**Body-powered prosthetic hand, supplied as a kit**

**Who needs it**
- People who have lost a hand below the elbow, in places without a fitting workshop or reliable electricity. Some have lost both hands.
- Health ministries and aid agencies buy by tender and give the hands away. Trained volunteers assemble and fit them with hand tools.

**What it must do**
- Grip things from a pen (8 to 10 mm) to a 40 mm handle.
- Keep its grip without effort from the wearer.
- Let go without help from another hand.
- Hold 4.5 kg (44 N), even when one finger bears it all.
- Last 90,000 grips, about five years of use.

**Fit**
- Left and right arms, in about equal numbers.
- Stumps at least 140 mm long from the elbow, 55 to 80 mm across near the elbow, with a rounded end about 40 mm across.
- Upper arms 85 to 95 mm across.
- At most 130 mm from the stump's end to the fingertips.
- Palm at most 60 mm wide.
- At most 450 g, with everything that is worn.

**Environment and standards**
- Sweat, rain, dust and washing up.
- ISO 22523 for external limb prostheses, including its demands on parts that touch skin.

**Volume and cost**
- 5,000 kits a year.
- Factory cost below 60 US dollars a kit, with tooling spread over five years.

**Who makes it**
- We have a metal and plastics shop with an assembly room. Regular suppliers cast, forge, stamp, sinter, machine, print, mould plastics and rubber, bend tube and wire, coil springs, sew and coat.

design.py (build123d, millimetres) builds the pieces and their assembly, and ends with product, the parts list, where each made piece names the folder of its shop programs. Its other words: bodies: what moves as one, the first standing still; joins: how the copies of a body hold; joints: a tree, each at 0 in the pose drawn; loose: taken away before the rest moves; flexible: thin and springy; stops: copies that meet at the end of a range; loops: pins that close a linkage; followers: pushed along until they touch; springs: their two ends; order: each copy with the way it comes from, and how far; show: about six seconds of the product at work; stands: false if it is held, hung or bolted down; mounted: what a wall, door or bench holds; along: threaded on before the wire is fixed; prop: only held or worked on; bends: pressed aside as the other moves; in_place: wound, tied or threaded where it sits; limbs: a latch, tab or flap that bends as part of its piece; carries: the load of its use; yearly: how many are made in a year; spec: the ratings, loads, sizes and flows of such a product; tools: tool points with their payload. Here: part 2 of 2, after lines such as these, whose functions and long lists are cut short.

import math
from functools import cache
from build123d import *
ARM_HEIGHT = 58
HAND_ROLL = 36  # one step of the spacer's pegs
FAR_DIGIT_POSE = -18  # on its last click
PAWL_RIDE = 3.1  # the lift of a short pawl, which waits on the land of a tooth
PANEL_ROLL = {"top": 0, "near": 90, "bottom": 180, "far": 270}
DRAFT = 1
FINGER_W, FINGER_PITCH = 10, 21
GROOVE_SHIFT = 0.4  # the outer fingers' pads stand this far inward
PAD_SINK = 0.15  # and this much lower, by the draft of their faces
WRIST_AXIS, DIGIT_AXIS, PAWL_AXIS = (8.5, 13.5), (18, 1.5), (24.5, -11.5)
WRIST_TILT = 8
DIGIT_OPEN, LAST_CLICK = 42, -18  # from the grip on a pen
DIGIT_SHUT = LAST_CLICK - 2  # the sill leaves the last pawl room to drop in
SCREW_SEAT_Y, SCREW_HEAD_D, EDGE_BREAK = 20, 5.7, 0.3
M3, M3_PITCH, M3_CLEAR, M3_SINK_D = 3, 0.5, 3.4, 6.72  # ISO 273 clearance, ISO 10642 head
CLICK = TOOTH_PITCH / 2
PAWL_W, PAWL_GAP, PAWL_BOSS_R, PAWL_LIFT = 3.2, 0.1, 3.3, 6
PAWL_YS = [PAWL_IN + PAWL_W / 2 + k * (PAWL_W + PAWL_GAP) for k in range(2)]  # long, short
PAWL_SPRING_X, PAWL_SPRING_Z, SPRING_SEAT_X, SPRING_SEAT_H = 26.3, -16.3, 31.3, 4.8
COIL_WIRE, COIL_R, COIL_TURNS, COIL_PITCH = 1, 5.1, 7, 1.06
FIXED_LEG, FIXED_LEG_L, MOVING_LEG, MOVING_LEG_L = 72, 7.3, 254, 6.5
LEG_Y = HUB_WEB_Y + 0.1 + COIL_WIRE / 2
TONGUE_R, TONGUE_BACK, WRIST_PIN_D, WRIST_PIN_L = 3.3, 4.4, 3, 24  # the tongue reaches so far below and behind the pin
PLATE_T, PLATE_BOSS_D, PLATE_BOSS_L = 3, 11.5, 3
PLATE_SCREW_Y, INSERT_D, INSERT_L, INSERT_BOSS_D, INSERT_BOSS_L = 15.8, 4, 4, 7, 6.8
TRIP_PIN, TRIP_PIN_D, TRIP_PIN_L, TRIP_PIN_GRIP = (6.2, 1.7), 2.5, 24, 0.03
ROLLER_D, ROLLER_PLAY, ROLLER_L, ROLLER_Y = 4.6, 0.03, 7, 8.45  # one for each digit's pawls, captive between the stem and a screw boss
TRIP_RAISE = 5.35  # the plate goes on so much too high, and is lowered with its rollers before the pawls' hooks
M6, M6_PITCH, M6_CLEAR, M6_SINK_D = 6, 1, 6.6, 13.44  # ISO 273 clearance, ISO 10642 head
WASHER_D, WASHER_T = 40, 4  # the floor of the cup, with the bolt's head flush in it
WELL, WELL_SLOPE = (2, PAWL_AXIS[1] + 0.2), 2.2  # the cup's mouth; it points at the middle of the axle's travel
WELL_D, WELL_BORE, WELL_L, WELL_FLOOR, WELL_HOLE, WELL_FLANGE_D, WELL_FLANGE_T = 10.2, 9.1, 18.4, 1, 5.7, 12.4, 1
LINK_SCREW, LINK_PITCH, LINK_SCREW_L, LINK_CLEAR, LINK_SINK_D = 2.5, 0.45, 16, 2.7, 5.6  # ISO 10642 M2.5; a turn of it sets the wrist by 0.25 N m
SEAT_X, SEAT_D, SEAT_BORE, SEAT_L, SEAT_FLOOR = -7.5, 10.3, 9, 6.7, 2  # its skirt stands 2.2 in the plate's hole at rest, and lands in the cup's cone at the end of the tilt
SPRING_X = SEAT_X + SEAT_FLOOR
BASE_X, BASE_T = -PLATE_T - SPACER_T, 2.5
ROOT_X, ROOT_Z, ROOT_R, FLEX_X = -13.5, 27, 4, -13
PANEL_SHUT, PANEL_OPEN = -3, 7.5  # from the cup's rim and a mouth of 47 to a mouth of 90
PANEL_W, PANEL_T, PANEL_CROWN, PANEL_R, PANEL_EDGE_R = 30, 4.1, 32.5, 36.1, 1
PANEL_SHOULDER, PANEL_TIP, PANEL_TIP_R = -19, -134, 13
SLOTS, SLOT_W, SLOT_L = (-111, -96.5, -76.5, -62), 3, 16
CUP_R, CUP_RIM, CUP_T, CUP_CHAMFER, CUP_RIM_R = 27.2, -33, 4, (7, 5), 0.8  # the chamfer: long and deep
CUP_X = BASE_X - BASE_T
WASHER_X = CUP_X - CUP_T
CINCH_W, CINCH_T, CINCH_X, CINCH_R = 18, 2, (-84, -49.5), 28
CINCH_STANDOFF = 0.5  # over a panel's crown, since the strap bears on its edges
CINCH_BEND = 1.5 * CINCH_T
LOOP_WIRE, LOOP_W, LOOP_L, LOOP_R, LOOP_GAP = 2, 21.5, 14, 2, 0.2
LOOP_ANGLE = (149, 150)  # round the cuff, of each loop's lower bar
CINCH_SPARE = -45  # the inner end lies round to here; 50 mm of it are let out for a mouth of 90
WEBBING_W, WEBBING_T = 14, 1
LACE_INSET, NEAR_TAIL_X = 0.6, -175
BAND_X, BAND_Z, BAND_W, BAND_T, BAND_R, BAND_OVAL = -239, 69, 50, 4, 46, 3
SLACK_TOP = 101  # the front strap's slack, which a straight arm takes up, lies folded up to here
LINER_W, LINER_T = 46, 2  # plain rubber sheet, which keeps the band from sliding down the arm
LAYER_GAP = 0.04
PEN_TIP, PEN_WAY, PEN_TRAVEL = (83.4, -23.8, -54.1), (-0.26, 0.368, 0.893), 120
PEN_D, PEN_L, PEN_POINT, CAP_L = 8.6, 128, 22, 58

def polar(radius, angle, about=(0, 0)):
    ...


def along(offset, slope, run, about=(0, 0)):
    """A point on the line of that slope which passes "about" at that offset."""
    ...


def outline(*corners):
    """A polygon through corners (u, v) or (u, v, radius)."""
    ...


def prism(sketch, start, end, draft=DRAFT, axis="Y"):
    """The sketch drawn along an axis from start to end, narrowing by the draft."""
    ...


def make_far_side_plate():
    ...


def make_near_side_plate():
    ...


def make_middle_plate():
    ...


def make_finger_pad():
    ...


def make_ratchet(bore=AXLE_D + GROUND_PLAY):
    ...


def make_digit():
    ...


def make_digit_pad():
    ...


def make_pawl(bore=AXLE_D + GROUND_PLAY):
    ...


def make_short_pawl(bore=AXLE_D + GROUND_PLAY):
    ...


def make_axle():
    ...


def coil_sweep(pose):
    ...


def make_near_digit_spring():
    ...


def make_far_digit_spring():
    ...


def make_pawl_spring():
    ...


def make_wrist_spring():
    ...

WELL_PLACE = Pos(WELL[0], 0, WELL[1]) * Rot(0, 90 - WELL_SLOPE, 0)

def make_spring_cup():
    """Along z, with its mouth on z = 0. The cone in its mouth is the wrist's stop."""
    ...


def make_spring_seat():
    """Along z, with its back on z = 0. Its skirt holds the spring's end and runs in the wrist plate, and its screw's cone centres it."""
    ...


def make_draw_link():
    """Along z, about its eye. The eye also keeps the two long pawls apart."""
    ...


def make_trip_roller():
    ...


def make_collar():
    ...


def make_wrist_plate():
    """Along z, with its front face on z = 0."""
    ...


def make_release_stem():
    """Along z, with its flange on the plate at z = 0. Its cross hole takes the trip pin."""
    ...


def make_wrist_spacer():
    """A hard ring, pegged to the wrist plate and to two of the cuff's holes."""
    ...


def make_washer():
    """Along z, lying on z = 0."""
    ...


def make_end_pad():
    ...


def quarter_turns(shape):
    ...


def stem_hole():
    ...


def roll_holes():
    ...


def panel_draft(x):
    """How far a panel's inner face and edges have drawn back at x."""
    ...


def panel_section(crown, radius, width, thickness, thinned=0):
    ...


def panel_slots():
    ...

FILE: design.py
@cache
def cuff_panel():
    """The top panel: a flat root that bends back from the end plate, a ramp, and the arched blade."""
    half, tip_half, inner = PANEL_W / 2, PANEL_W / 2 - panel_draft(PANEL_TIP), ROOT_Z - BASE_T
    plan = outline((PANEL_SHOULDER, -half), (PANEL_SHOULDER, half), (PANEL_TIP, tip_half, PANEL_TIP_R), (PANEL_TIP, -tip_half, PANEL_TIP_R))
    flat = panel_section(ROOT_Z, 2000, PANEL_W, BASE_T)
    root = outline((BASE_X, half), (BASE_X, ROOT_Z, ROOT_R), (ROOT_X, ROOT_Z), (ROOT_X, inner), (CUP_X, inner, ROOT_R - BASE_T), (CUP_X, half))
    with BuildPart() as blade:
        add(Solid.make_loft([Plane.YZ.offset(x) * panel_section(PANEL_CROWN, PANEL_R, PANEL_W + 4, PANEL_T, panel_draft(x)).wire() for x in (PANEL_SHOULDER, PANEL_TIP - 1)], ruled=True))
        add(prism(plan, 15, 40, 0, "Z"), mode=Mode.INTERSECT)
        fillet([e for e in blade.edges() if (e @ 0.5).X < PANEL_SHOULDER - 1 and e.length > PANEL_T + 0.6], PANEL_EDGE_R)
    with BuildPart() as panel:
        add(blade.part)
        add(Solid.make_loft([blade.faces().sort_by(Axis.X)[-1].outer_wire(), Plane.YZ.offset(ROOT_X) * flat.wire().fillet_2d(PANEL_EDGE_R / 2, flat.vertices())], ruled=True))
        add(prism(root, -half, half, 0))
        add(panel_slots(), mode=Mode.SUBTRACT)
    return panel.part


@cache
def make_cuff_base():
    """The end plate with its four panels. Webs fill the corners between their roots."""
    half, corner = PANEL_W / 2, ROOT_Z - BASE_T
    octagon = outline(*[(a * u, b * v) for a, b in ((1, 1), (-1, 1), (-1, -1), (1, -1)) for u, v in ((corner, half), (half, corner))[::a * b]])
    with BuildPart() as base:
        add(prism(octagon, CUP_X, BASE_X, 0, "X"))
        fillet([e for e in base.edges().group_by(Axis.X)[-1] if e.length < PANEL_W - 1], BASE_T - 0.5)
        add(quarter_turns(cuff_panel()))
        add([*roll_holes(), stem_hole()], mode=Mode.SUBTRACT)
    return base.part


def cup_outside():
    lean, (long, deep) = (CUP_X - CUP_RIM) * math.tan(math.radians(DRAFT)), CUP_CHAMFER
    with BuildPart() as form:
        with BuildSketch():
            add(outline((CUP_X, 0), (CUP_X, CUP_R - lean - deep), (CUP_X - long, CUP_R - lean, 2), (CUP_RIM, CUP_R), (CUP_RIM, 0)))
        revolve(axis=Axis.X)
    return form.part


def cup_room():
    """The washer fills its floor."""
    r = CUP_R - CUP_T
    with BuildPart() as room:
        with BuildSketch():
            add(outline((WASHER_X, 0), (WASHER_X, WASHER_D / 2 + 0.6, 1), (WASHER_X - WASHER_T, r - 0.3, 2), (CUP_RIM, r), (CUP_RIM, 0)))
        revolve(axis=Axis.X)
    return room.part


@cache
def make_cuff_cup():
    with BuildPart() as cup:
        add(cup_outside())
        add(cup_room(), mode=Mode.SUBTRACT)
        fillet(cup.faces().sort_by(Axis.X)[0].edges(), CUP_RIM_R)
        add(stem_hole(), mode=Mode.SUBTRACT)
    return cup.part


def strap_run(pulleys):
    """A strap's centre line over pulleys (u, v, radius): a radius over 0 turns left, under 0 right, and 0 is an end.
    Gives each straight as (heading, length), and the angle of each turn between them."""
    straights = []
    for a, b in zip(pulleys, pulleys[1:]):
        apart = math.dist(a[:2], b[:2])
        heading = math.atan2(b[1] - a[1], b[0] - a[0]) - math.asin((b[2] - a[2]) / apart)
        straights.append((math.degrees(heading), math.sqrt(apart ** 2 - (b[2] - a[2]) ** 2)))
    turns = [(b[0] - a[0]) % math.copysign(360, p[2]) for a, b, p in zip(straights, straights[1:], pulleys[1:])]
    return straights, turns


def strap(pulleys, width, thickness):
    straights, turns = strap_run(pulleys)
    def edge(k, heading, side):
        return along(side - pulleys[k][2], heading, 0, pulleys[k][:2])
    with BuildPart() as band:
        with BuildSketch():
            with BuildLine():
                for side in (thickness / 2, -thickness / 2):
                    for k, (heading, _) in enumerate(straights):
                        Line(edge(k, heading, side), edge(k + 1, heading, side))
                    for k, turn in enumerate(turns):
                        ThreePointArc(*[edge(k + 1, straights[k][0] + turn * t, side) for t in (0, 0.5, 1)])
                for k in (0, -1):
                    Line(edge(k, straights[k][0], thickness / 2), edge(k, straights[k][0], -thickness / 2))
            make_face()
        extrude(amount=width / 2, both=True, dir=(0, 0, 1))
    return band.part


def cinch_centres(k):
    """The centres (y, z) of a cinch strap's bends over the four panels, and round the two bars of its loop."""
    centres = {}
    for panel, roll in PANEL_ROLL.items():
        laced = k == 0 or panel == "far"
        centres[panel] = polar(PANEL_CROWN + (WEBBING_T if laced else CINCH_STANDOFF) - CINCH_R, 90 + roll)
    reach, span = CINCH_R + 2 * CINCH_T + 0.2, LOOP_L + 2 * CINCH_T - LOOP_WIRE
    low = centres["low"] = polar(reach, LOOP_ANGLE[k], centres["near"])
    apart = math.dist(low, centres["top"])
    bearing = math.atan2(centres["top"][1] - low[1], centres["top"][0] - low[0]) + math.acos((span ** 2 + apart ** 2 - reach ** 2) / (2 * span * apart))
    centres["high"] = polar(span, math.degrees(bearing), low)
    return centres


def cinch_path(k):
    """From its spare inner end round the loop's lower bar, once round the cuff, through the loop and back on itself. A hook tab holds each end."""
    c, inner = cinch_centres(k), CINCH_R + CINCH_T / 2
    outer = inner + CINCH_T + LAYER_GAP
    path = [(*along(inner, CINCH_SPARE - 90, -1, c["bottom"]), 0), (*c["bottom"], -inner), (*c["near"], -inner), (*c["low"], CINCH_BEND), (*c["near"], outer), (*c["bottom"], outer),
            (*c["far"], inner), (*c["top"], inner), (*c["high"], -CINCH_BEND), (*c["top"], -outer)]
    return path + ([(*polar(outer + 3.2, 78, c["top"]), 3), (-13, 54, 0)] if k == 0 else [(31, 31.5, 0)])


def make_upper_cinch_strap():
    return strap(cinch_path(0), CINCH_W, CINCH_T)


def make_lower_cinch_strap():
    return strap(cinch_path(1), CINCH_W, CINCH_T)


def make_strap_loop():
    """Its ends are butt-welded inside the strap's fold; they are drawn as bent, just apart"""
    with BuildPart() as loop:
        with BuildLine() as wire:
            x, y = LOOP_W / 2, LOOP_L / 2
            FilletPolyline((LOOP_GAP / 2, -y), (x, -y), (x, y), (-x, y), (-x, -y), (-LOOP_GAP / 2, -y), radius=LOOP_R)
        with BuildSketch(Plane((LOOP_GAP / 2, -y, 0), z_dir=(1, 0, 0))):
            Circle(LOOP_WIRE / 2)
        sweep(path=wire.wire())
    return loop.part


LACE_R = 1.5 * WEBBING_T
LAYER = WEBBING_T + LAYER_GAP
BAND_FRONT, BAND_REAR = (BAND_X + side * (BAND_OVAL + BAND_R) for side in (1, -1))


def lace(slot, side, face, turn, layer=0):
    """Webbing bent round one edge of a slot, on the panel's "out" or "in" face; layer 1 lies over layer 0."""
    x = SLOTS[slot] + side * (SLOT_W / 2 + LACE_INSET)
    inner = PANEL_CROWN - PANEL_R + panel_draft(x) + math.sqrt((PANEL_R - PANEL_T) ** 2 - (WEBBING_W / 2) ** 2)
    level = PANEL_CROWN + WEBBING_T / 2 - LACE_R if face == "out" else inner - WEBBING_T / 2 + LACE_R
    return x, level, turn * (LACE_R + layer * LAYER)


def ladder_lock():
    """Down the first slot, up the third, back down the second, and out of the first again.
    Round the first slot's inner edge the loaded strand lies over the tail, and nips it on the panel."""
    return [lace(0, -1, "out", -1), lace(0, 1, "in", 1, 1), lace(2, -1, "in", 1, 1), lace(2, -1, "out", 1), lace(1, 1, "out", 1), lace(1, -1, "in", -1), lace(0, 1, "in", -1),
            lace(0, -1, "out", 1, 1)]


def flipped(pulleys):
    return [(u, -v, -r) for u, v, r in pulleys]


def front_strap_path():
    """Sewn to the band's lower half. Its slack lies folded on the band, and is drawn out as the elbow straightens."""
    x, low = BAND_FRONT + BAND_T / 2 + WEBBING_T / 2, BAND_Z - BAND_W / 2 + 2
    slack = [(x, BAND_Z, 0), (x + LACE_R, low, LACE_R), (x + 3 * LACE_R, SLACK_TOP, -LACE_R), (x + 4 * LACE_R + 6, BAND_Z - 1, 6)]
    return [*slack, *ladder_lock(), (-115, 68, -28), (-143, 84, 0)]


def rear_strap_path():
    x = BAND_REAR - 3 - BAND_T / 2 - WEBBING_T / 2  # behind the elbow
    return flipped([(x, -BAND_Z - BAND_W / 2 + 2, 0), (x + 36, 5, -36), *ladder_lock(), (-140, 54, 0)])


def elbow_strap_path():
    """Its far end is woven through all four slots and sewn to both cinch straps; it goes round the back of the elbow, and locks in the near panel."""
    turn = (BAND_REAR - 3 - BAND_T / 2 + WEBBING_T / 2 + 32, WEBBING_W / 2 + 3, -32)
    woven = [lace(slot, side, face, way) for slot in range(4) for side, face, way in ([(-1, "out", -1), (1, "in", 1)], [(-1, "in", 1), (1, "out", -1)])[slot % 2]]
    far = [turn, *woven, (CINCH_X[1] + CINCH_W / 2, PANEL_CROWN + WEBBING_T / 2, 0)]
    near = [turn, *ladder_lock(), (NEAR_TAIL_X, PANEL_CROWN + 5.5, 0)]
    return [(u, v, -r) for u, v, r in far[::-1]] + flipped(near)


def band_path():
    """An oval that closes on itself with hook and loop, on the side toward the body."""
    front = (BAND_X + BAND_OVAL, 0)
    step = (BAND_T + LAYER_GAP) / 2
    return [(BAND_X - BAND_OVAL, BAND_R, 0), (*front, -BAND_R), (BAND_X - BAND_OVAL - 3 + step, step, -BAND_R - step), (*front, -BAND_R - 2 * step), (*along(BAND_R + 2 * step, -55, 4, front), 0)]


def liner_path():
    start, front, rear = band_path()[:3]
    inward = (BAND_T + LINER_T) / 2
    return [(start[0], start[1] - inward, 0), (*front[:2], front[2] + inward), (*rear[:2], rear[2] + inward), (*along(-rear[2] - inward, 25, 3, rear[:2]), 0)]


def make_front_strap():
    return strap(front_strap_path(), WEBBING_W, WEBBING_T)


def make_rear_strap():
    return strap(rear_strap_path(), WEBBING_W, WEBBING_T)


def make_elbow_strap():
    return strap(elbow_strap_path(), WEBBING_W, WEBBING_T)


def make_arm_band():
    return strap(band_path(), BAND_W, BAND_T)


def make_band_liner():
    return strap(liner_path(), LINER_W, LINER_T)


def turned(*corners):
    """A solid of revolution about z through corners (radius, z)."""
    with BuildPart() as part:
        revolve(Plane.XZ * outline(*corners), Axis.Z)
    return part.part


def socket_screw(d, length, head, key, top):
    with BuildPart() as screw:
        add(turned((0, -length), (0.4 * d, -length), (d / 2, 0.1 * d - length), *head, (0, top)))
        with BuildSketch(Plane.XY.offset(top)):
            RegularPolygon(key / 2, 6, major_radius=False)
        extrude(amount=-0.4 * d, mode=Mode.SUBTRACT)
    return screw.part


def button_screw(d, length, head_d, key):
    high = 0.55 * d
    return socket_screw(d, length, [(d / 2, 0), (head_d / 2, 0), (head_d / 2, 0.15 * high), (0.38 * head_d, 0.8 * high, d / 2), (0.22 * head_d, high)], key, high)


def make_palm_screw():
    return button_screw(M3, 6, SCREW_HEAD_D, 2)


def make_spring_screw():
    return socket_screw(LINK_SCREW, LINK_SCREW_L, [(LINK_SCREW / 2, -0.62 * LINK_SCREW), (LINK_SINK_D / 2, 0)], 1.5, 0)


def make_wrist_bolt():
    return socket_screw(M6, 16, [(M6 / 2, -0.62 * M6), (M6_SINK_D / 2, 0)], 4, 0)


def make_plate_screw():
    return socket_screw(M3, 8, [(M3 / 2, -0.62 * M3), (M3_SINK_D / 2, 0)], 2, 0)


def make_insert():
    return turned((M3 / 2, 0), (INSERT_D / 2, 0), (INSERT_D / 2, -INSERT_L), (M3 / 2, -INSERT_L))


def make_trip_pin():
    r, half = TRIP_PIN_D / 2, TRIP_PIN_L / 2
    return turned((0, -half), (r - 0.2, -half), (r, 0.2 - half), (r, half - 0.2), (r - 0.2, half), (0, half))


def spring_pin(d, length, wall):
    """As it sits in its hole; free, it is 0.3 larger."""
    r, half = d / 2, length / 2
    with BuildPart() as pin:
        add(turned((r - wall, -half), (r - wall / 2, -half), (r, wall - half), (r, half - wall), (r - wall / 2, half), (r - wall, half)))
        with Locations((0, -r, 0)):
            Box(0.12 * d, d, length, mode=Mode.SUBTRACT)
    return pin.part


def make_wrist_pin():
    return spring_pin(WRIST_PIN_D, WRIST_PIN_L, 0.25)


def make_pen():
    r = PEN_D / 2
    return turned((0, 0), (0.5, 0), (1.2, 3), (r - 0.6, PEN_POINT, 20), (r, PEN_POINT + 6), (r, PEN_L), (0, PEN_L))


def make_pen_cap():
    r, mouth = PEN_D / 2, PEN_L - 22
    with BuildPart() as cap:
        add(turned((r, mouth), (r + 1, mouth), (r + 1, PEN_L, 30), (r - 0.2, mouth + CAP_L, 0.5), (0, mouth + CAP_L), (0, PEN_L), (r, PEN_L)))
        add(prism(outline((r + 0.5, mouth + 1), (r + 2, mouth + 1, 0.7), (r + 2, mouth + 22, 0.7), (r + 0.5, mouth + 22)), -1.8, 1.8, 0))  # clip
    return cap.part


# Places
ARM = Pos(0, 0, ARM_HEIGHT)
HAND = ARM * Rot(HAND_ROLL, 0, 0)
FORWARD, BACKWARD = Rot(0, 90, 0), Rot(0, -90, 0)  # a piece's z along +x and -x
SIDES = (-1, 1)  # near, far


def at(axis, y=0):
    return HAND * Pos(axis[0], y, axis[1])


def digit_place(side):
    return at(DIGIT_AXIS, side * FINGER_PITCH / 2) * Rot(0, -FAR_DIGIT_POSE * (side > 0), 0)


def pawl_place(side, k):
    """The long pawl holds each digit, and the short one waits."""
    return at(PAWL_AXIS, side * PAWL_YS[k]) * Rot(0, -PAWL_RIDE * k, 0)


def loop_place(k):
    c = cinch_centres(k)
    low, high = (Vector(CINCH_X[k], *c[bar]) for bar in ("low", "high"))
    return ARM * Location(Plane((low + high) / 2, x_dir=(1, 0, 0), z_dir=Vector(1, 0, 0).cross(high - low)))


PEN = HAND * Location(Plane(PEN_TIP, x_dir=Vector(PEN_WAY).cross(Vector(-1, 0, 0)), z_dir=PEN_WAY))

if __name__ == "__main__":
    digit, digit_pad, finger_pad, ratchet, pawl, short_pawl = make_digit(), make_digit_pad(), make_finger_pad(), make_ratchet(), make_pawl(), make_short_pawl()
    axle, palm_screw, pawl_spring, loop = make_axle(), make_palm_screw(), make_pawl_spring(), make_strap_loop()
    insert, plate_screw, roller = make_insert(), make_plate_screw(), make_trip_roller()
    assembly = Compound(children=[
        ARM * make_cuff_base(),  # Cuff base-1
        ARM * make_cuff_cup(),  # Cuff cup-1
        ARM * Pos(WASHER_X - WASHER_T, 0, 0) * BACKWARD * make_end_pad(),  # End pad-1
        ARM * Pos(WASHER_X, 0, 0) * BACKWARD * make_washer(),  # Washer-1
        ARM * Pos(WASHER_X - WASHER_T, 0, 0) * BACKWARD * make_wrist_bolt(),  # Wrist bolt-1
        HAND * make_wrist_spacer(),  # Wrist spacer-1
        HAND * Location(Plane.YZ) * make_wrist_plate(),  # Wrist plate-1
        HAND * FORWARD * make_release_stem(),  # Release stem-1
        at(TRIP_PIN) * Rot(90, 0, 0) * make_trip_pin(),  # Trip pin-1
        *[at(TRIP_PIN, side * ROLLER_Y) * Rot(90, 0, 0) * roller for side in SIDES],  # Trip roller
        *[HAND * Pos(-PLATE_T, side * PLATE_SCREW_Y, 0) * BACKWARD * plate_screw for side in SIDES],  # Plate screw
        *[HAND * Pos(0, side * PLATE_SCREW_Y, 0) * BACKWARD * insert for side in SIDES],  # Insert
        HAND * make_collar(),  # Collar-1
        at(WRIST_AXIS) * Rot(90, 0, 0) * make_wrist_pin(),  # Wrist pin-1
        HAND * WELL_PLACE * make_spring_cup(),  # Spring cup-1
        HAND * WELL_PLACE * Pos(0, 0, SPRING_X - WELL[0]) * make_wrist_spring(),  # Wrist spring-1
        at(PAWL_AXIS) * FORWARD * make_draw_link(),  # Draw link-1
        at((SEAT_X, PAWL_AXIS[1])) * FORWARD * make_spring_seat(),  # Spring seat-1
        at((SEAT_X, PAWL_AXIS[1])) * BACKWARD * make_spring_screw(),  # Spring screw-1
        HAND * make_middle_plate(),  # Middle plate-1
        HAND * make_near_side_plate(),  # Near side plate-1
        HAND * make_far_side_plate(),  # Far side plate-1
        *[HAND * Pos(0, y, -PAD_SINK * bool(y)) * finger_pad for y in (GROOVE_SHIFT - FINGER_PITCH, 0, FINGER_PITCH - GROOVE_SHIFT)],  # Finger pad
        *[at(axis) * Rot(90, 0, 0) * axle for axis in (DIGIT_AXIS, PAWL_AXIS)],  # Axle
        *[at(axis, side * SCREW_SEAT_Y) * Rot(-90 * side, 0, 0) * palm_screw for side in SIDES for axis in (DIGIT_AXIS, PAWL_AXIS)],  # Palm screw
        *[digit_place(side) * digit for side in SIDES],  # Digit
        *[digit_place(side) * ratchet for side in SIDES],  # Ratchet
        *[digit_place(side) * digit_pad for side in SIDES],  # Digit pad
        at(DIGIT_AXIS, -FINGER_PITCH / 2) * make_near_digit_spring(),  # Near digit spring-1
        at(DIGIT_AXIS, FINGER_PITCH / 2) * make_far_digit_spring(),  # Far digit spring-1
        *[pawl_place(side, 0) * pawl for side in SIDES],  # Pawl
        *[pawl_place(side, 1) * short_pawl for side in SIDES],  # Short pawl
        *[at((PAWL_SPRING_X, PAWL_SPRING_Z), side * y) * FORWARD * pawl_spring for y in PAWL_YS for side in SIDES],  # Pawl spring
        ARM * Location(Plane.YZ.offset(CINCH_X[0])) * make_upper_cinch_strap(),  # Upper cinch strap-1
        ARM * Location(Plane.YZ.offset(CINCH_X[1])) * make_lower_cinch_strap(),  # Lower cinch strap-1
        *[loop_place(k) * loop for k in range(2)],  # Strap loop
        ARM * Location(Plane.XZ) * make_front_strap(),  # Front strap-1
        ARM * Location(Plane.XZ) * make_rear_strap(),  # Rear strap-1
        ARM * make_elbow_strap(),  # Elbow strap-1
        ARM * Pos(0, 0, BAND_Z) * make_arm_band(),  # Arm band-1
        ARM * Pos(0, 0, BAND_Z) * make_band_liner(),  # Band liner-1
        PEN * make_pen(),  # Pen-1
        PEN * make_pen_cap(),  # Pen cap-1
    ])


def made(name, material, finish, **more):
    return {name: {"folder": name.lower().replace(" ", "_"), "material": material, "finish": finish, **more}}


def point(place, *xyz):
    return [round(v, 3) for v in (place * Pos(*xyz)).position]


def way(place, *xyz):
    return [round(v, 5) for v in (place * Pos(*xyz)).position - place.position]


def put(copies, place, direction, travel):
    return {"put": copies, "from": way(place, *direction), "travel": travel}


def hinge(name, on, moves, axis, y, travel, **more):
    return {"name": name, "type": "hinge", "on": on, "moves": moves, "at": point(at(axis, y), 0, 0, 0), "axis": way(HAND, 0, -1, 0), "range": travel, **more}


def spring_leg(side, angle, run, y):
    x, z = along(COIL_R, angle - 90, run)
    return point(at(DIGIT_AXIS, side * FINGER_PITCH / 2), x, y, z)


DIGITS = [("near", 1, -1, 0), ("far", 2, 1, FAR_DIGIT_POSE)]  # name, copy, side, pose
PAWLS = [(f"{name} {kind.lower()}", f"{kind}-{k}", f"Pawl spring-{k + 2 * n}", k, side, n) for n, kind in enumerate(("Pawl", "Short pawl")) for name, k, side, _ in DIGITS]
PANEL_BOX = [(PANEL_TIP - 1, -PANEL_W / 2 - 1, ROOT_Z - BASE_T - 1), (FLEX_X, PANEL_W / 2 + 1, PANEL_CROWN + 1)]
STRAPS = ["Front strap-1", "Elbow strap-1", "Rear strap-1", "Upper cinch strap-1", "Lower cinch strap-1"]
PAYLOAD = 44  # newtons
NEAR, REAR = (0, -1, 0), (-1, 0, 0)
GLOSSY_BROWN, DULL_BROWN, PAD_BROWN = "#6f4a2d plastic", "#80593d plastic", "#5a3d22 rubber"
product = {
    "name": "LN-4 prosthetic hand",
    "yearly": 5000,
    "pieces": {
        **made("Cuff base", "PP", DULL_BROWN),
        **made("Cuff cup", "PA6-GF30", DULL_BROWN),
        **made("End pad", "foam", "black foam"),
        **made("Washer", "aluminium 5052-H32", "aluminium"),
        **made("Wrist spacer", "PA6-GF30", "black plastic"),
        **made("Wrist plate", "aluminium 6061-T6", "aluminium"),
        **made("Release stem", "brass C360", "brass"),
        **made("Spring cup", "brass C360", "brass"),
        **made("Draw link", "brass C360", "brass"),
        **made("Spring seat", "stainless steel 316", "stainless steel"),
        **made("Trip roller", "phosphor bronze", "bronze"),
        **made("Collar", "PA6-GF30", GLOSSY_BROWN),
        **made("Middle plate", "PA6-GF30", GLOSSY_BROWN),
        **made("Near side plate", "PA6-GF30", GLOSSY_BROWN),
        **made("Far side plate", "PA6-GF30", GLOSSY_BROWN),
        **made("Digit", "PA6-GF30", GLOSSY_BROWN),
        **made("Finger pad", "rubber EPDM", PAD_BROWN),
        **made("Digit pad", "rubber EPDM", PAD_BROWN),
        **made("Axle", "stainless steel 316", "stainless steel"),
        **made("Ratchet", "stainless steel 420", "stainless steel"),
        **made("Pawl", "stainless steel 420", "stainless steel"),
        **made("Short pawl", "stainless steel 420", "stainless steel"),
        **made("Pawl spring", "stainless steel 304", "stainless steel"),
        **made("Wrist spring", "stainless steel 304", "stainless steel"),
        **made("Near digit spring", "stainless spring steel 301", "stainless steel", flexible=True),  # one part with the far spring, which sits wound further
        **made("Far digit spring", "stainless spring steel 301", "stainless steel", flexible=True),
        **made("Upper cinch strap", "fabric", "#3b352e fabric"),  # cinch straps and arm band are hook-and-loop, the other straps nylon webbing
        **made("Lower cinch strap", "fabric", "#3b352e fabric"),
        **made("Strap loop", "stainless steel 316", "stainless steel"),
        **made("Front strap", "fabric", "black fabric"),
        **made("Rear strap", "fabric", "black fabric"),
        **made("Elbow strap", "fabric", "black fabric"),
        **made("Arm band", "fabric", "#2b2b2b fabric"),
        **made("Band liner", "rubber CR", "black rubber"),
        "Wrist pin": {"bought": "slotted spring pin ISO 13337 3 x 24, light duty, stainless", "material": "stainless spring steel 301", "finish": "stainless steel",
                      "grams": 0.4, "flexible": True},
        "Trip pin": {"bought": "hardened dowel pin 2.5 m6 x 24, stainless C1, ISO 8734", "material": "stainless steel 420", "finish": "stainless steel", "grams": 0.9},
        "Wrist bolt": {"bought": "ISO10642 M6x16", "finish": "stainless steel"},  # all screws are A4 with a locking patch on the thread
        "Spring screw": {"bought": "ISO10642 M2.5x16", "finish": "stainless steel"},

        "Palm screw": {"bought": "ISO7380 M3x6", "finish": "stainless steel"},
        "Plate screw": {"bought": "ISO10642 M3x8", "finish": "stainless steel"},
        "Insert": {"bought": "INSERT M3x4"},
        "Pen": {"bought": "ball pen with cap", "material": "PS", "finish": "#e6d5a8 plastic", "grams": 4.5, "prop": True},
        "Pen cap": {"bought": "ball pen with cap", "material": "PP", "finish": "black plastic", "grams": 1, "prop": True},
    },
    "stands": False,
    "mounted": ["Cuff cup-1", "Arm band-1"],  # not bolted down but worn, on the stump and the upper arm
    "bodies": {
        "cuff": ["Cuff base-1", "Cuff cup-1", "Collar-1"],  # with the straps, their loops and the arm band, which hang limp when it isn't worn
        "palm": ["Middle plate-1", "Near side plate-1", "Far side plate-1", *[f"Finger pad-{k}" for k in (1, 2, 3)], "Axle-1", "Axle-2", *[f"Palm screw-{k}" for k in (1, 2, 3, 4)],
                 *[spring for _, _, spring, *_ in PAWLS], "Near digit spring-1", "Far digit spring-1"],
        **{f"{name} digit": [f"Digit-{k}", f"Ratchet-{k}", f"Digit pad-{k}"] for name, k, _, _ in DIGITS},
        **{name: [copy] for name, copy, *_ in PAWLS},
        "link": ["Draw link-1", "Spring seat-1", "Spring screw-1"],
        "pen": ["Pen-1", "Pen cap-1"],
    },
    "joins": [
        ["Release stem-1", "Wrist plate-1", "press"],  # with retaining compound, which keeps salt water from between brass and aluminium
        ["Trip pin-1", "Release stem-1", "press"],
        ["Wrist pin-1", "Collar-1", "press"],
        *[[f"Insert-{k}", "Collar-1", "press"] for k in (1, 2)],  # knurled, and melted in
        *[[f"Axle-{k}", f"{side} side plate-1", "press"] for k in (1, 2) for side in ("Near", "Far")],  # the knurl holds in the far plate; the near fit only locates, and its screw holds
        *[[f"Finger pad-{k}", plate, "glue"] for k, plate in enumerate(("Near side plate-1", "Middle plate-1", "Far side plate-1"), 1)],
        *[[f"Digit pad-{k}", f"Digit-{k}", "glue"] for k in (1, 2)],
        *[[f"Digit-{k}", f"Ratchet-{k}", "overmould"] for k in (1, 2)],
        ["End pad-1", "Washer-1", "glue"],
        ["Band liner-1", "Arm band-1", "sew"],
        ["Front strap-1", "Arm band-1", "sew"], ["Rear strap-1", "Arm band-1", "sew"], ["Elbow strap-1", "Rear strap-1", "sew"],
        # The webbing is laced through the slots, where it nips its own tail and can be reset
        ["Front strap-1", "top panel", "tie"], ["Rear strap-1", "bottom panel", "tie"], ["Elbow strap-1", "near panel", "tie"], ["Elbow strap-1", "far panel", "tie"],
        *[[cinch, "Elbow strap-1", "sew"] for cinch in STRAPS[3:]],  # on the far panel, so that they stay on the cuff when undone
    ],
    "limbs": [{"name": f"{name} panel", "of": "Cuff base-1", "box": [list(map(f, *[point(Rot(roll, 0, 0), *corner) for corner in PANEL_BOX])) for f in (min, max)],
               "at": point(ARM * Rot(roll, 0, 0), FLEX_X, 0, ROOT_Z - BASE_T / 2), "axis": way(Rot(roll, 0, 0), 0, 1, 0), "range": [PANEL_SHUT, PANEL_OPEN]} for name, roll in PANEL_ROLL.items()],
    "bends": [[band, f"{name} panel"] for band in STRAPS for name in PANEL_ROLL],  # the straps are limp, and are let out as the panels spread
    "joints": [
        hinge("wrist", "cuff", "palm", WRIST_AXIS, 0, [0, WRIST_TILT]),
        *[hinge(f"{name} digit", "palm", f"{name} digit", DIGIT_AXIS, side * FINGER_PITCH / 2, [DIGIT_SHUT - pose, DIGIT_OPEN - pose],
                holds_by=[f"Pawl-{k}", f"Ratchet-{k}"]) for name, k, side, pose in DIGITS],
        *[hinge(name, "palm", name, PAWL_AXIS, side * PAWL_YS[n], [end - PAWL_RIDE * n for end in (-0.5, PAWL_LIFT)]) for name, _, _, _, side, n in PAWLS],
        hinge("link", "palm", "link", PAWL_AXIS, 0, [-3.4, 0]),
        {"name": "pen", "type": "slide", "on": "palm", "moves": "pen", "at": point(PEN, 0, 0, 50), "axis": way(PEN, 0, 0, 1), "range": [0, PEN_TRAVEL], "loose": True},
    ],
    "loops": [{"between": ["cuff", "link"], "type": "slot", "at": point(HAND, SPRING_X, 0, PAWL_AXIS[1]), "axis": way(HAND, 0, -1, 0), "along": way(HAND, 1, 0, 0)}],  # the seat runs in the plate's hole
    "stops": [
        {"joint": "wrist", "at": 0, "between": ["Middle plate-1", "Collar-1"]},
        {"joint": "wrist", "at": WRIST_TILT, "between": ["Spring seat-1", "Spring cup-1"]},
        *[{"joint": f"{name} panel", "at": PANEL_SHUT, "between": [f"{name} panel", "Cuff cup-1"]} for name in PANEL_ROLL],
        *[{"joint": f"{name} digit", "at": end - pose, "between": [f"Digit-{k}", f"{name.title()} side plate-1"]} for name, k, _, pose in DIGITS for end in (DIGIT_SHUT, DIGIT_OPEN)],
    ],
    "followers": [{"joint": name, "between": [copy, f"Ratchet-{k}", f"Trip roller-{k}"], "toward": -1} for name, copy, _, k, _, _ in PAWLS],
    "springs": [
        {"copy": "Wrist spring-1", "from": ["cuff", point(HAND * WELL_PLACE, 0, 0, WELL_L - WELL_FLOOR)], "to": ["link", point(HAND * WELL_PLACE, 0, 0, SPRING_X - WELL[0])]},
        *[{"copy": spring, "from": ["palm", point(HAND, SPRING_SEAT_X, side * PAWL_YS[n], PAWL_SPRING_Z)],
           "to": [name, point(HAND, PAWL_SPRING_X, side * PAWL_YS[n], PAWL_SPRING_Z)]} for name, _, spring, _, side, n in PAWLS],
        *[{"copy": f"{name.title()} digit spring-1", "from": ["palm", spring_leg(side, FIXED_LEG, -FIXED_LEG_L, LEG_Y + COIL_PITCH * coil_sweep(pose) / 360)],
           "to": [f"{name} digit", spring_leg(side, MOVING_LEG + pose, MOVING_LEG_L, LEG_Y)]} for name, _, side, pose in DIGITS],
    ],
    "order": [
        {"put": ["Far side plate-1"]},
        put(["Finger pad-3"], HAND, (1, 0, 1), 12),
        put(["Axle-1", "Axle-2"], HAND, NEAR, 45),
        put(["Palm screw-3", "Palm screw-4"], HAND, (0, 1, 0), 15),
        # Teeth, axles, hooks, rollers and the spring's seat get waterproof PTFE grease as they go in
        # A pawl goes on with its nose swung up and its spring slack on its pip, and is then turned down; it is drawn as it sits
        *[{"group": name, "steps": [{"put": [copy]}, put([spring], HAND, (1, 0, 0), 10)]} for name, copy, spring, *_ in PAWLS],
        put(["@far short pawl"], HAND, NEAR, 40),
        put(["@far pawl"], HAND, NEAR, 40),
        # A digit goes on wide open, with its spring wound and parked in the ratchet; it is drawn in its pose
        *[{"group": f"{name} digit", "steps": [
            {"put": [f"Ratchet-{k}"]},
            put([f"Digit-{k}"], digit_place(side), (1, 0, 0), 50),  # it is moulded on
            put([f"Digit pad-{k}"], digit_place(side), (-1, 0, -2), 10),
            put([f"{name.title()} digit spring-1"], HAND, (0, 1, 0), 15)]} for name, k, side, _ in DIGITS],
        put(["@far digit"], HAND, NEAR, 45),
        {"group": "middle finger", "steps": [{"put": ["Middle plate-1"]}, put(["Finger pad-2"], HAND, (1, 0, 1), 12)]},
        put(["@middle finger"], HAND, NEAR, 35),
        put(["Draw link-1"], HAND, NEAR, 30),
        put(["@near pawl"], HAND, NEAR, 20),
        put(["@near short pawl"], HAND, NEAR, 20),
        put(["@near digit"], HAND, NEAR, 20),
        {"group": "near finger", "steps": [{"put": ["Near side plate-1"]}, put(["Finger pad-1"], HAND, (1, 0, 1), 12)]},
        put(["@near finger"], HAND, NEAR, 25),  # it touches no spring
        put(["Palm screw-1", "Palm screw-2"], HAND, NEAR, 15),
        {"group": "collar", "steps": [{"put": ["Collar-1"]}, put(["Insert-1", "Insert-2"], HAND, REAR, 10)]},
        put(["@collar"], HAND, REAR, 20),
        put(["Wrist pin-1"], HAND, NEAR, 35),
        put(["Spring cup-1"], HAND * WELL_PLACE, (0, 0, -1), 30),
        {"group": "wrist plate", "steps": [{"put": ["Wrist plate-1"]}, put(["Release stem-1"], HAND, (1, 0, 0), 20), put(["Trip pin-1"], HAND, NEAR, 25),
                                           put(["Trip roller-1"], HAND, NEAR, 10), put(["Trip roller-2"], HAND, (0, 1, 0), 10)]},  # grease keeps the rollers on meanwhile
        {"put": ["@wrist plate"], "path": [way(HAND, 0, 0, TRIP_RAISE), way(HAND, -20, 0, 0)]},
        put(["Plate screw-1", "Plate screw-2"], HAND, REAR, 15),
        *[put([copy], HAND, REAR, 30) for copy in ("Wrist spring-1", "Spring seat-1", "Spring screw-1")],  # the screw catches while the spring is free, and is drawn up to the wrist's setting
        *[put([copy], ARM, REAR, 140) for copy in ("Wrist spacer-1", "Cuff base-1", "Cuff cup-1", "Washer-1", "Wrist bolt-1", "End pad-1")],
        *[{"put": [copy], "in_place": "threaded"} for copy in STRAPS[:3]],
        {"group": "arm band", "steps": [{"put": ["Arm band-1"]}, put(["Band liner-1"], ARM, (0, 0, 1), 60)]},
        put(["@arm band"], ARM, (0, 0, 1), 60),
        put(["Strap loop-1", "Strap loop-2"], ARM, (0, -1, 1), 20),
        {"put": STRAPS[3:], "in_place": "threaded"},
        put(["Pen-1", "Pen cap-1"], PEN, (0, 0, 1), PEN_TRAVEL),
    ],
    "show": [
        {"move": {"wrist": WRIST_TILT}, "seconds": 0.7},
        {"move": {"near digit": DIGIT_OPEN, "far digit": 2 * CLICK}, "seconds": 0.4},
        {"move": {"pen": PEN_TRAVEL}, "seconds": 0.7},
        {"move": {"far digit": DIGIT_OPEN - FAR_DIGIT_POSE}, "seconds": 0.4},
        {"move": {"wrist": 0}, "seconds": 0.6},
        {"move": {"far digit": 0}, "seconds": 1.4},
        {"move": {"pen": 0}, "seconds": 0.8},
        {"move": {"near digit": 0}, "seconds": 1.4},
    ],
    "tools": [{"on": "Middle plate-1", "at": point(HAND, 58, 0, -6), "payload_kg": 4.5}],
    "carries": [{"on": [f"Finger pad-{k}" for k in (1, 2, 3)], "newtons": PAYLOAD, "way": way(HAND, 0, 0, -1)}],
    "spec": {
        "grams": 400,
        "loads": [{"on": "Digit pad-1", "newtons": PAYLOAD, "way": way(HAND, 0, 0, 1), "at": point(digit_place(-1), 50, 0, -2)}],  # one digit may take it all
        "work": [{"drive": "wrist", "by": "arm", "out": name, "travel": 5.5 - PAWL_RIDE * n} for name, *_, n in PAWLS],  # the teeth's depth and 0.4 mm more
    },
}
